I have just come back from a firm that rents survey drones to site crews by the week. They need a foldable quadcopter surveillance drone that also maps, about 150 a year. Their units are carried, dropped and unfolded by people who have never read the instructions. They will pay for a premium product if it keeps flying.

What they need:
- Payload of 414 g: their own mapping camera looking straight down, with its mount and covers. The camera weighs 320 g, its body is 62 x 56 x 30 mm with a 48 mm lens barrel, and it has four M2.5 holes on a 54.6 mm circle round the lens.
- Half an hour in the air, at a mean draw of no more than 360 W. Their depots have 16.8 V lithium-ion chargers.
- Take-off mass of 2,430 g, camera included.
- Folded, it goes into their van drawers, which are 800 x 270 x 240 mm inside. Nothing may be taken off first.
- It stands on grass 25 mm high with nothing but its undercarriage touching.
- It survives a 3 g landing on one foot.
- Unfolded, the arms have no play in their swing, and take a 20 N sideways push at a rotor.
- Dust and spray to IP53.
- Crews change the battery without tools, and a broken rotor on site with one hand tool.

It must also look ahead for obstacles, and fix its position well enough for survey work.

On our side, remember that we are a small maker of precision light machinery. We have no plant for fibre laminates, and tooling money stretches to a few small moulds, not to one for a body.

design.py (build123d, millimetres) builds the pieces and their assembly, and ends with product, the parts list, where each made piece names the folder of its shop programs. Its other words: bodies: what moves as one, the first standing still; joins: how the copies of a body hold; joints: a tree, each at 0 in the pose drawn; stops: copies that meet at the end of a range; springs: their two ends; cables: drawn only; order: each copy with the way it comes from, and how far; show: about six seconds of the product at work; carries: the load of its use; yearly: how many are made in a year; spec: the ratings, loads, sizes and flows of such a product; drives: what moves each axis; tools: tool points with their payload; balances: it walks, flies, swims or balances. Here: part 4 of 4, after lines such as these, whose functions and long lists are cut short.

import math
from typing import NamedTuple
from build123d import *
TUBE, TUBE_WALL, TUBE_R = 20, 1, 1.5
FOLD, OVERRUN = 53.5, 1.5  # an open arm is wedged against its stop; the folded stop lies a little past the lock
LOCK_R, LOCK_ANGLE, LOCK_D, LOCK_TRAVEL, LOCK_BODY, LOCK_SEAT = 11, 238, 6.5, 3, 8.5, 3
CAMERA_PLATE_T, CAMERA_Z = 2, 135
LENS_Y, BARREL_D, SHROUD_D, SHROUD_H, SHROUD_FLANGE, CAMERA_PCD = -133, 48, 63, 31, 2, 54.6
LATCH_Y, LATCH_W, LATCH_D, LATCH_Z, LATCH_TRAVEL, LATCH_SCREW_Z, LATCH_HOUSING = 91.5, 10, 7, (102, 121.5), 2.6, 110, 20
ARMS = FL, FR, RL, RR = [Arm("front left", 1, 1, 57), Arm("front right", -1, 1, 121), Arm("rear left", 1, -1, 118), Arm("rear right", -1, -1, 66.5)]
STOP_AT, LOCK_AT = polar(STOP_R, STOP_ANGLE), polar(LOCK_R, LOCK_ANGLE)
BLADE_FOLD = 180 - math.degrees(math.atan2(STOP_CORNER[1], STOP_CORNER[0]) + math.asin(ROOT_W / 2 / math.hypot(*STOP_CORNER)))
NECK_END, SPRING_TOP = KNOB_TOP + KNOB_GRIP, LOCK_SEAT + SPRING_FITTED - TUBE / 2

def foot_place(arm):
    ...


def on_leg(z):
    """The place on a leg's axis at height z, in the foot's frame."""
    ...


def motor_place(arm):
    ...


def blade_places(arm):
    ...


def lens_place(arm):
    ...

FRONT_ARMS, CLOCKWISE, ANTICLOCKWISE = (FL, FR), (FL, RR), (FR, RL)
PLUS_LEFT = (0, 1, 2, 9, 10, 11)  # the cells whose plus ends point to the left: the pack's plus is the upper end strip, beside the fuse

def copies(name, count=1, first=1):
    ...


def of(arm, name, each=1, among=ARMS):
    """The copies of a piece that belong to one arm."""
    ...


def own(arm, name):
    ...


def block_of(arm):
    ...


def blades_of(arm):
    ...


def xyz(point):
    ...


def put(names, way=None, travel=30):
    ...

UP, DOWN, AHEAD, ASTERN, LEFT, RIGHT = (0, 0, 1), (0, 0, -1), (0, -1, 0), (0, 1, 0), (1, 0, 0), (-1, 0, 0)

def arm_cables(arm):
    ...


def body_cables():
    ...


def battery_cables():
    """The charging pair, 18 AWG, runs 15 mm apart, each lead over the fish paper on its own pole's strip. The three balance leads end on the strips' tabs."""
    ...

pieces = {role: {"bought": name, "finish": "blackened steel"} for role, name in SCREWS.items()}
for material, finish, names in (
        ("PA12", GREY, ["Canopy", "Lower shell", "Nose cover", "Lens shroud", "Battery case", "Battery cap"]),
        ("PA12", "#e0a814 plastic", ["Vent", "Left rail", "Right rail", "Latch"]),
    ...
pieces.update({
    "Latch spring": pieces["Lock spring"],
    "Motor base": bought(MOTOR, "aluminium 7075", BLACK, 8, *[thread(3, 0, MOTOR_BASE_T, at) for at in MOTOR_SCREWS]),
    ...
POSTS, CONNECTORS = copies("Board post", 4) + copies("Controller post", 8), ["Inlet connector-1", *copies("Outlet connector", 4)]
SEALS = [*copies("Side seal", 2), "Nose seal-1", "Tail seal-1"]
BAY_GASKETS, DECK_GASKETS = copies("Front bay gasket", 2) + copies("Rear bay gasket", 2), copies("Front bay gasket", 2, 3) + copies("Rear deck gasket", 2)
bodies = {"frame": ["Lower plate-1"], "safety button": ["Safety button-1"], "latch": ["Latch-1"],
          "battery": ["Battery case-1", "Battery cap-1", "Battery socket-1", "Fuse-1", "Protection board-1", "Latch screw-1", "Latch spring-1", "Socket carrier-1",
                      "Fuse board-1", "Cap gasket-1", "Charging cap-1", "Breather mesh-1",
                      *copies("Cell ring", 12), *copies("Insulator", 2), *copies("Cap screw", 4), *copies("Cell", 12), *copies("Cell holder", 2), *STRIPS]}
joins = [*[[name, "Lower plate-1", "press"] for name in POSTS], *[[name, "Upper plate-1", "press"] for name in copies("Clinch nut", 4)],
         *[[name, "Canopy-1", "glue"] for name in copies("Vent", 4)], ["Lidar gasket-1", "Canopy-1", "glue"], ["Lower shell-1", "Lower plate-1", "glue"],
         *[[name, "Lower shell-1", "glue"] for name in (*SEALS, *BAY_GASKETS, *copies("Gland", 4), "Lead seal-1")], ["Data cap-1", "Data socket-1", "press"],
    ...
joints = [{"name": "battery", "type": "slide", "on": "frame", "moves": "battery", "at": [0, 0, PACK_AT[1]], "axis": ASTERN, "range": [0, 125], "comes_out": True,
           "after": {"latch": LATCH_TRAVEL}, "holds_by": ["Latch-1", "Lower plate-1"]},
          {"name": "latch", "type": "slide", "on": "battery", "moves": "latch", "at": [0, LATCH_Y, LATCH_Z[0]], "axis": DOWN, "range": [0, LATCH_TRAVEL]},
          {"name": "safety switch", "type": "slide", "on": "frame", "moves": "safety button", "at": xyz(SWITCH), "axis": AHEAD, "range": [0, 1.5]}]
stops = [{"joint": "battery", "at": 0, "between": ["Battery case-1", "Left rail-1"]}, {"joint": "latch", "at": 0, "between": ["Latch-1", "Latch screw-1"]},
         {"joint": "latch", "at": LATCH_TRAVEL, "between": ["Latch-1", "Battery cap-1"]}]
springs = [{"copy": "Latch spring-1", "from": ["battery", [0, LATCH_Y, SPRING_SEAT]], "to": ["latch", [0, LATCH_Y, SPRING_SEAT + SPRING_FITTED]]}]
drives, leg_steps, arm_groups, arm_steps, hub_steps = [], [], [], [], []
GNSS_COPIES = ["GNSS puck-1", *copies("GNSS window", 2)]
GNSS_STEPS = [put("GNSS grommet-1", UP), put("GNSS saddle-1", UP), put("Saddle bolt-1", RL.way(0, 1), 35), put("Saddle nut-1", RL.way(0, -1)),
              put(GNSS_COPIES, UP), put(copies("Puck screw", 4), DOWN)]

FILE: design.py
for arm in ARMS:
    link, lock, rotor, fold = (f"{arm.name} {part}" for part in ("arm", "lock", "rotor", "fold"))
    tube, root, socket, outward, inward = own(arm, "tube"), block_of(arm), own(arm, "socket"), (0, 0, arm.up), (0, 0, -arm.up)
    stop, plunger, coil, window_lens, shank, sole, hub = (of(arm, name)[0] for name in ("Stop post", "Lock button", "Lock spring", "Lens", "Leg", "Foot", "Hub yoke"))
    motor = of(arm, "Motor base") + of(arm, "Motor stator") + of(arm, "Motor bearing", 2)
    jack_copy, jack_nut_copy, aerial_copy = (of(arm, name, 1, FRONT_ARMS) for name in ("Aerial jack", "Jack nut", "Aerial"))
    bodies[link] = [tube, root, coil, window_lens, *motor, *jack_copy, *jack_nut_copy, *aerial_copy,
                    *[copy for name, each in (("Bush", 2), ("Lock screw", 1), ("Cable clamp", 1), ("Block screw", 1), ("Slot grommet", 1), ("Light board", 1),
                                             ("Lens screw", 1), ("Motor pad", 1), ("Pad screw", 2), ("Motor screw", 4)) for copy in of(arm, name, each)]]
    bodies[lock] = [plunger, *of(arm, "Lock knob")]
    bodies[rotor] = [copy for name, each in (("Motor bell", 1), ("Hub yoke", 1), ("Hub screw", 2), ("Hub strap", 1), ("Blade post", 2), ("Post screw", 2),
                                             ("Blade washer", 2), ("Shim", 2), ("Wave washer", 2)) for copy in of(arm, name, each)]
    joins += [[root, tube, "glue"], [*of(arm, "Cable clamp"), root, "glue"], [*of(arm, "Slot grommet"), tube, "snap"], [*of(arm, "Light board"), window_lens, "glue"],
              [shank, socket, "glue"], [sole, shank, "press"], [*of(arm, "Lock knob"), plunger, "press"],
              *[[name, root, "press"] for name in of(arm, "Bush", 2)]]
    joints += [{"name": fold, "type": "hinge", "on": "frame", "moves": link, "at": xyz(arm.place), "axis": [0, 0, -arm.hand], "range": [0, FOLD + OVERRUN],
                "after": {lock: LOCK_TRAVEL}, "holds_by": [plunger, "Lower plate-1"]},
               {"name": lock, "type": "slide", "on": link, "moves": lock, "at": xyz(arm.at(*LOCK_AT)), "axis": UP, "range": [0, LOCK_TRAVEL]},
               {"name": rotor, "type": "hinge", "on": link, "moves": rotor, "at": xyz(motor_place(arm)), "axis": [0, 0, -arm.hand]}]
    stops += [*[{"joint": fold, "at": at, "between": [root, stop]} for at in (0, FOLD + OVERRUN)],
              {"joint": lock, "at": 0, "between": [plunger, "Lower plate-1"]}, {"joint": lock, "at": LOCK_TRAVEL, "between": [*of(arm, "Lock knob"), "Lower plate-1"]}]
    springs.append({"copy": coil, "from": [lock, xyz(arm.at(*LOCK_AT, LOCK_SEAT - TUBE / 2))], "to": [link, xyz(arm.at(*LOCK_AT, SPRING_TOP))]})
    # 0.02 N m an ampere. 7792 rpm is the unloaded speed; with blades it hovers at 3750 rpm and 0.13 N m, and lifts 14 to 15 N at full throttle.
    drives.append({"joint": rotor, "by": of(arm, "Motor stator") + of(arm, "Motor bell"), "rated": 0.2, "peak": 0.4, "speed": 7792 * 6})
    for k, (wing, pressed, place) in enumerate(zip(blades_of(arm), of(arm, "Shim", 2), blade_places(arm)), 1):
        name = f"{arm.name} blade {k}"
        bodies[name] = [wing]
        joints.append({"name": name, "type": "hinge", "on": rotor, "moves": name, "at": xyz(place), "axis": UP,
                       "range": [-round(BLADE_FOLD, 1), round(BLADE_FOLD, 1)], "holds_by": [pressed, wing]})
        stops += [{"joint": name, "at": way * round(BLADE_FOLD, 1), "between": [wing, hub]} for way in (-1, 1)]
    down_leg = (foot_place(arm) * on_leg(0)).position - (foot_place(arm) * on_leg(1)).position
    leg_steps += [put(socket, DOWN), put(stop, UP), put(of(arm, "Standoff"), UP), put(of(arm, "Stop screw") + of(arm, "Socket screw"), DOWN),
                  put(shank, down_leg.normalized()), put(sole, down_leg.normalized())]
    jack_steps = [{"put": jack_copy, "path": [xyz(arm.way(0, -10)), xyz(arm.way(-70, 0))]}, put(jack_nut_copy, arm.way(0, 1))] if jack_copy else []
    # Every lead is in the tube, with its plug on, before the root block goes in beside it and the clamp is slipped over the bundle.
    arm_groups += [{"group": f"{arm.name} root", "steps": [put(root), put(of(arm, "Bush", 2)[0], UP), put(of(arm, "Bush", 2)[1], DOWN)]},
                   {"group": f"{arm.name} light", "steps": [put(window_lens), put(of(arm, "Light board"), -Plane(lens_place(arm)).z_dir)]},
                   {"group": link, "steps": [put(of(arm, "Motor pad")), put(motor + of(arm, "Motor bell"), outward), put(of(arm, "Motor screw", 4), inward),
                                             put(tube, inward), put(of(arm, "Pad screw", 2), inward), put(of(arm, "Slot grommet"), outward, 4), *jack_steps,
                                             put(f"@{arm.name} light", Plane(lens_place(arm)).z_dir), put(of(arm, "Lens screw"), arm.way(0, arm.up)),
                                             *(GNSS_STEPS if arm == RL else []), put(f"@{arm.name} root", arm.way(-1, 0)), put(of(arm, "Block screw"), DOWN),
                                             {"put": of(arm, "Cable clamp"), "path": [xyz(arm.way(-4, 0)), xyz(arm.way(0, 20))]}]},
                   # A propeller is stacked upside down on its posts, on the bench, and goes on its motor with two screws.
                   {"group": f"{arm.name} propeller", "steps": [put(of(arm, "Hub strap")), put(of(arm, "Blade post", 2), outward),
                                                                *[put(names, inward) for names in (of(arm, "Wave washer", 2), of(arm, "Shim", 2), blades_of(arm),
                                                                                                   of(arm, "Blade washer", 2), hub)],
                                                                put(of(arm, "Post screw", 2), outward)]}]
    arm_steps += [put(f"@{link}", UP, 40), put(plunger, UP), put(of(arm, "Lock knob"), DOWN, 6), put(coil, UP), put(of(arm, "Lock screw"), UP)]
    arm_steps += [put(aerial_copy, arm.way(0, 1), 20)] if aerial_copy else []
    hub_steps += [put(f"@{arm.name} propeller", outward), put(of(arm, "Hub screw", 2), outward)]
bodies["rear left arm"] += ["GNSS grommet-1", "GNSS saddle-1", "Saddle bolt-1", "Saddle nut-1", *GNSS_COPIES, *copies("Puck screw", 4)]

# Every lead has its plugs on when it is laid: each hole on its way passes them, and takes a slit grommet, clamp or seal afterwards.
order = [
    {"group": "power board", "steps": [put("Power board-1"), put(CONNECTORS, UP)]},

    {"group": "shell", "steps": [put("Lower shell-1"), put(["Safety switch-1", "Safety button-1"], ASTERN),
                                 {"put": ["Switch nut-1"], "path": [[0, -17, 0], [0, 0, 2], [0, -8, 0]]},
                                 put("Data socket-1", ASTERN), put("Data socket nut-1", AHEAD, 25), put("Data cap-1", ASTERN)]},
    {"group": "plug", "steps": [put("Plug cradle-1"), put("Battery plug-1", UP), put(copies("Plug grommet", 2), UP)]},
    *arm_groups,
    {"group": "autopilot", "steps": [put("Tray-1"), put("Autopilot-1", UP), put(copies("Autopilot screw", 4), DOWN), put(copies("Tray damper", 4), DOWN)]},
    {"group": "deck", "steps": [put("Upper plate-1"), put(copies("Clinch nut", 4), DOWN), put(["Radio-1", "Logger-1"], UP), put(copies("Module screw", 4), UP),
                                put("@autopilot", UP)]},
    {"group": "camera", "steps": [put("Camera plate-1"), put(copies("Camera damper", 4), DOWN), put(copies("Damper screw", 4), UP), put("Camera-1", UP, 40),
                                  put("Lens shroud-1", DOWN, 40), put(copies("Camera screw", 4), DOWN, 45), put("Nose cover-1", UP, 40),
                                  put(copies("Cover screw", 4), DOWN), put("Card plug-1", RIGHT)]},
    {"group": "canopy", "steps": [put("Canopy-1"), put(copies("Vent", 2), RIGHT, 10), put(copies("Vent", 2, 3), LEFT, 10),
                                  put(copies("Vent mesh", 2), RIGHT, 10), put(copies("Vent mesh", 2, 3), LEFT, 10), put("Louvre mesh-1", ASTERN, 10),
                                  put("Lidar gasket-1", AHEAD), put(["Lidar-1", *copies("Lidar lens", 2)], AHEAD), put(copies("Lidar screw", 2), AHEAD),
                                  put(copies("Canopy sleeve", 6), UP, 60)]},
    # All that carries the pack's current is soldered on the bench, and the balance leads too, before any strip meets a cell.
    {"group": "harness", "steps": [put("Fuse board-1"), put(["Fuse-1", "Battery socket-1"], AHEAD), put(copies("End strip", 2), ASTERN), put("Socket carrier-1", ASTERN)]},
    {"group": "pack", "steps": [put("Cell holder-1"), put(copies("Cell", 12), RIGHT, 20), put("Cell holder-2", RIGHT, 20),
                                put([f"Cell ring-{k + 1}" for k in PLUS_LEFT], LEFT), put([f"Cell ring-{k + 1}" for k in range(12) if k not in PLUS_LEFT], RIGHT),
                                {"put": ["@harness"], "path": [[0, -8, 0], [60, 0, 0]]}, put("Bridge strip-1", LEFT), put(copies("Long strip", 2), RIGHT),
                                put("Insulator-1", LEFT), put("Insulator-2", RIGHT), put("Protection board-1", LEFT)]},
    {"group": "cap", "steps": [put("Battery cap-1"), put("Cap gasket-1", AHEAD), put("Charging cap-1", ASTERN)]},
    {"group": "battery", "steps": [put("Battery case-1"), {"put": ["Breather mesh-1"], "path": [[0, 0, 3], [0, 30, 0]]}, put("@pack", ASTERN, 165),
                                   put("@cap", ASTERN), put(copies("Cap screw", 4), ASTERN), put("Latch spring-1", UP), put("Latch-1", UP), put("Latch screw-1", LEFT)]},
    {"group": "aircraft", "steps": [
        put("Lower plate-1"), put(POSTS, DOWN), put("@shell", UP), put("Lead seal-1", DOWN), put("@plug", DOWN), put(copies("Plug bolt", 2), DOWN),
        put(copies("Plug nut", 2), UP), put(copies("Pivot pin", 4), DOWN), *leg_steps, put(copies("Standoff", 6, 5), UP), put(copies("Deck screw", 2, 5), DOWN),
        put(["Left rail-1", "Right rail-1"], DOWN), put(copies("Rail sleeve", 4), DOWN), put(copies("Rail screw", 4), DOWN),
        put("@power board", UP), put(copies("Board screw", 4), UP), put(copies("Speed controller", 4) + copies("Phase sockets", 4), UP),
        put(copies("Controller screw", 8), UP), *arm_steps, put(copies("Gland", 4), UP), put(BAY_GASKETS, UP),
        put("@deck", UP), put(copies("Deck screw", 4), UP), put(copies("Pivot washer", 4), UP), put(copies("Pivot screw", 4), UP), put(DECK_GASKETS, UP),
        put("@camera", UP, 50), put(copies("Fork screw", 4), DOWN), put("Grommet-1", AHEAD, 5), put("Grommet-2", ASTERN, 5), put(SEALS, UP),
        put("@canopy", UP, 50), put(copies("Canopy screw", 4) + copies("Well screw", 2), UP, 60), *hub_steps]},
    # The latch dips under the tail and springs up into its slot. In use it is the battery that is pushed in, from behind
    put("@battery"), {**put("@aircraft", AHEAD, 190), "aside": {"Latch-1": [0, 0, -LATCH_TRAVEL]}}]


def lies(arm):
    """1 where a rotor's first blade stands anticlockwise of its arm, otherwise -1."""
    return math.copysign(1, math.sin(math.radians(arm.rotor - arm.heading)))


def rotors(turns):
    """So many turns, ending with every hub square to its arm."""
    return {f"{arm.name} rotor": 360 * turns + arm.hand * (arm.rotor - arm.heading - 90 * lies(arm)) for arm in ARMS}


def blades(angle):
    """Both blades of every rotor swung in along their arm."""
    return {f"{arm.name} blade {k}": way * angle * lies(arm) for arm in ARMS for k, way in ((1, 1), (2, -1))}


def every(joint, value):
    return {f"{arm.name} {joint}": value for arm in ARMS}


product = {
    "name": "Folding survey quadcopter", "yearly": 150, "balances": True,
    "pieces": pieces, "bodies": bodies, "joins": joins, "joints": joints, "stops": stops, "springs": springs, "drives": drives, "order": order,
    "tools": [{"on": "Camera plate-1", "at": [0, LENS_Y, CAMERA_Z], "payload_kg": 0.414}],
    # Pack: 4S3P lithium-ion, 14.4 V (16.8 V full), 19 A in hover, 58 A at full throttle, 80 A peak. Its end strips are soldered into the fuse board,
    #   where a 100 A fuse lies 10 mm from the plus strip; then come the XT60 (60 A, 100 A for 10 s) and 12 AWG leads to the power board's shunt.
    #   Nothing but the fuse can open this path in flight, and only a short circuit blows it: the autopilot reads volts and amps, and lands on a low pack.
    #   Drawing the pack cuts everything.
    #   The protection board guards charging only, through its own socket in the cap, and behind a 10 A fuse on the fuse board.
    # Motor rail, pack voltage: four XT30 outlets, 20 A each, by 16 AWG pairs to the 30 A speed controllers, and from each by three 18 AWG phases to its motor.
    #   The controllers sense back-EMF and brake electrically; a DShot lead joins each to the autopilot.
    # 5 V, 3 A regulator: the autopilot alone, with the pack's voltage and current signals.
    #   The autopilot feeds and reads the GNSS puck (CAN), lidar and logger (serial), and the safety switch, which blocks the motors' signals until it is pressed.
    #   A USB lead joins the logger to the data socket in the tail.
    # 12 V, 1 A regulator (10 V on an empty pack): the radio, with a serial lead to the autopilot and a coaxial lead to each aerial.
    # 8 V, 2 A regulator: the camera, with a trigger lead from the autopilot and a video lead to the radio; and the four tip lights, 20 mA each,
    #   each behind 150 ohms on the power board, so that a shorted lead draws 53 mA.
    # No supply lead fits another's socket: the autopilot's has six ways, the camera's four, the radio's three and the tip lights' two.
    "cables": [*[lead for arm in ARMS for lead in arm_cables(arm)], *body_cables(), *battery_cables()],
    "show": [{"move": {"safety switch": 1.5}, "seconds": 0.2}, {"move": {"safety switch": 0}, "light": True, "seconds": 0.2},
             {"move": rotors(6), "seconds": 2.6, "steady": True}, {"move": blades(95), "seconds": 1},
             {"move": every("lock", LOCK_TRAVEL), "seconds": 0.3}, {"move": every("fold", FOLD), "seconds": 1.4}, {"move": every("lock", 0), "seconds": 0.3}],
    "carries": [{"on": ["Camera plate-1"], "newtons": 12}],  # the payload at 3 g
    "spec": {"grams": 2430, "volts": 16.8, "watts": 360, "ip": 53, "run_hours": 0.5,
             "loads": [{"on": of(arm, "Motor pad")[0], "newtons": 15, "way": UP, "at": xyz(motor_place(arm))} for arm in ARMS]  # full thrust
             + [{"on": of(arm, "Foot")[0], "newtons": 80, "way": UP} for arm in (FL, RL)]}}  # a landing at 3 g on one foot
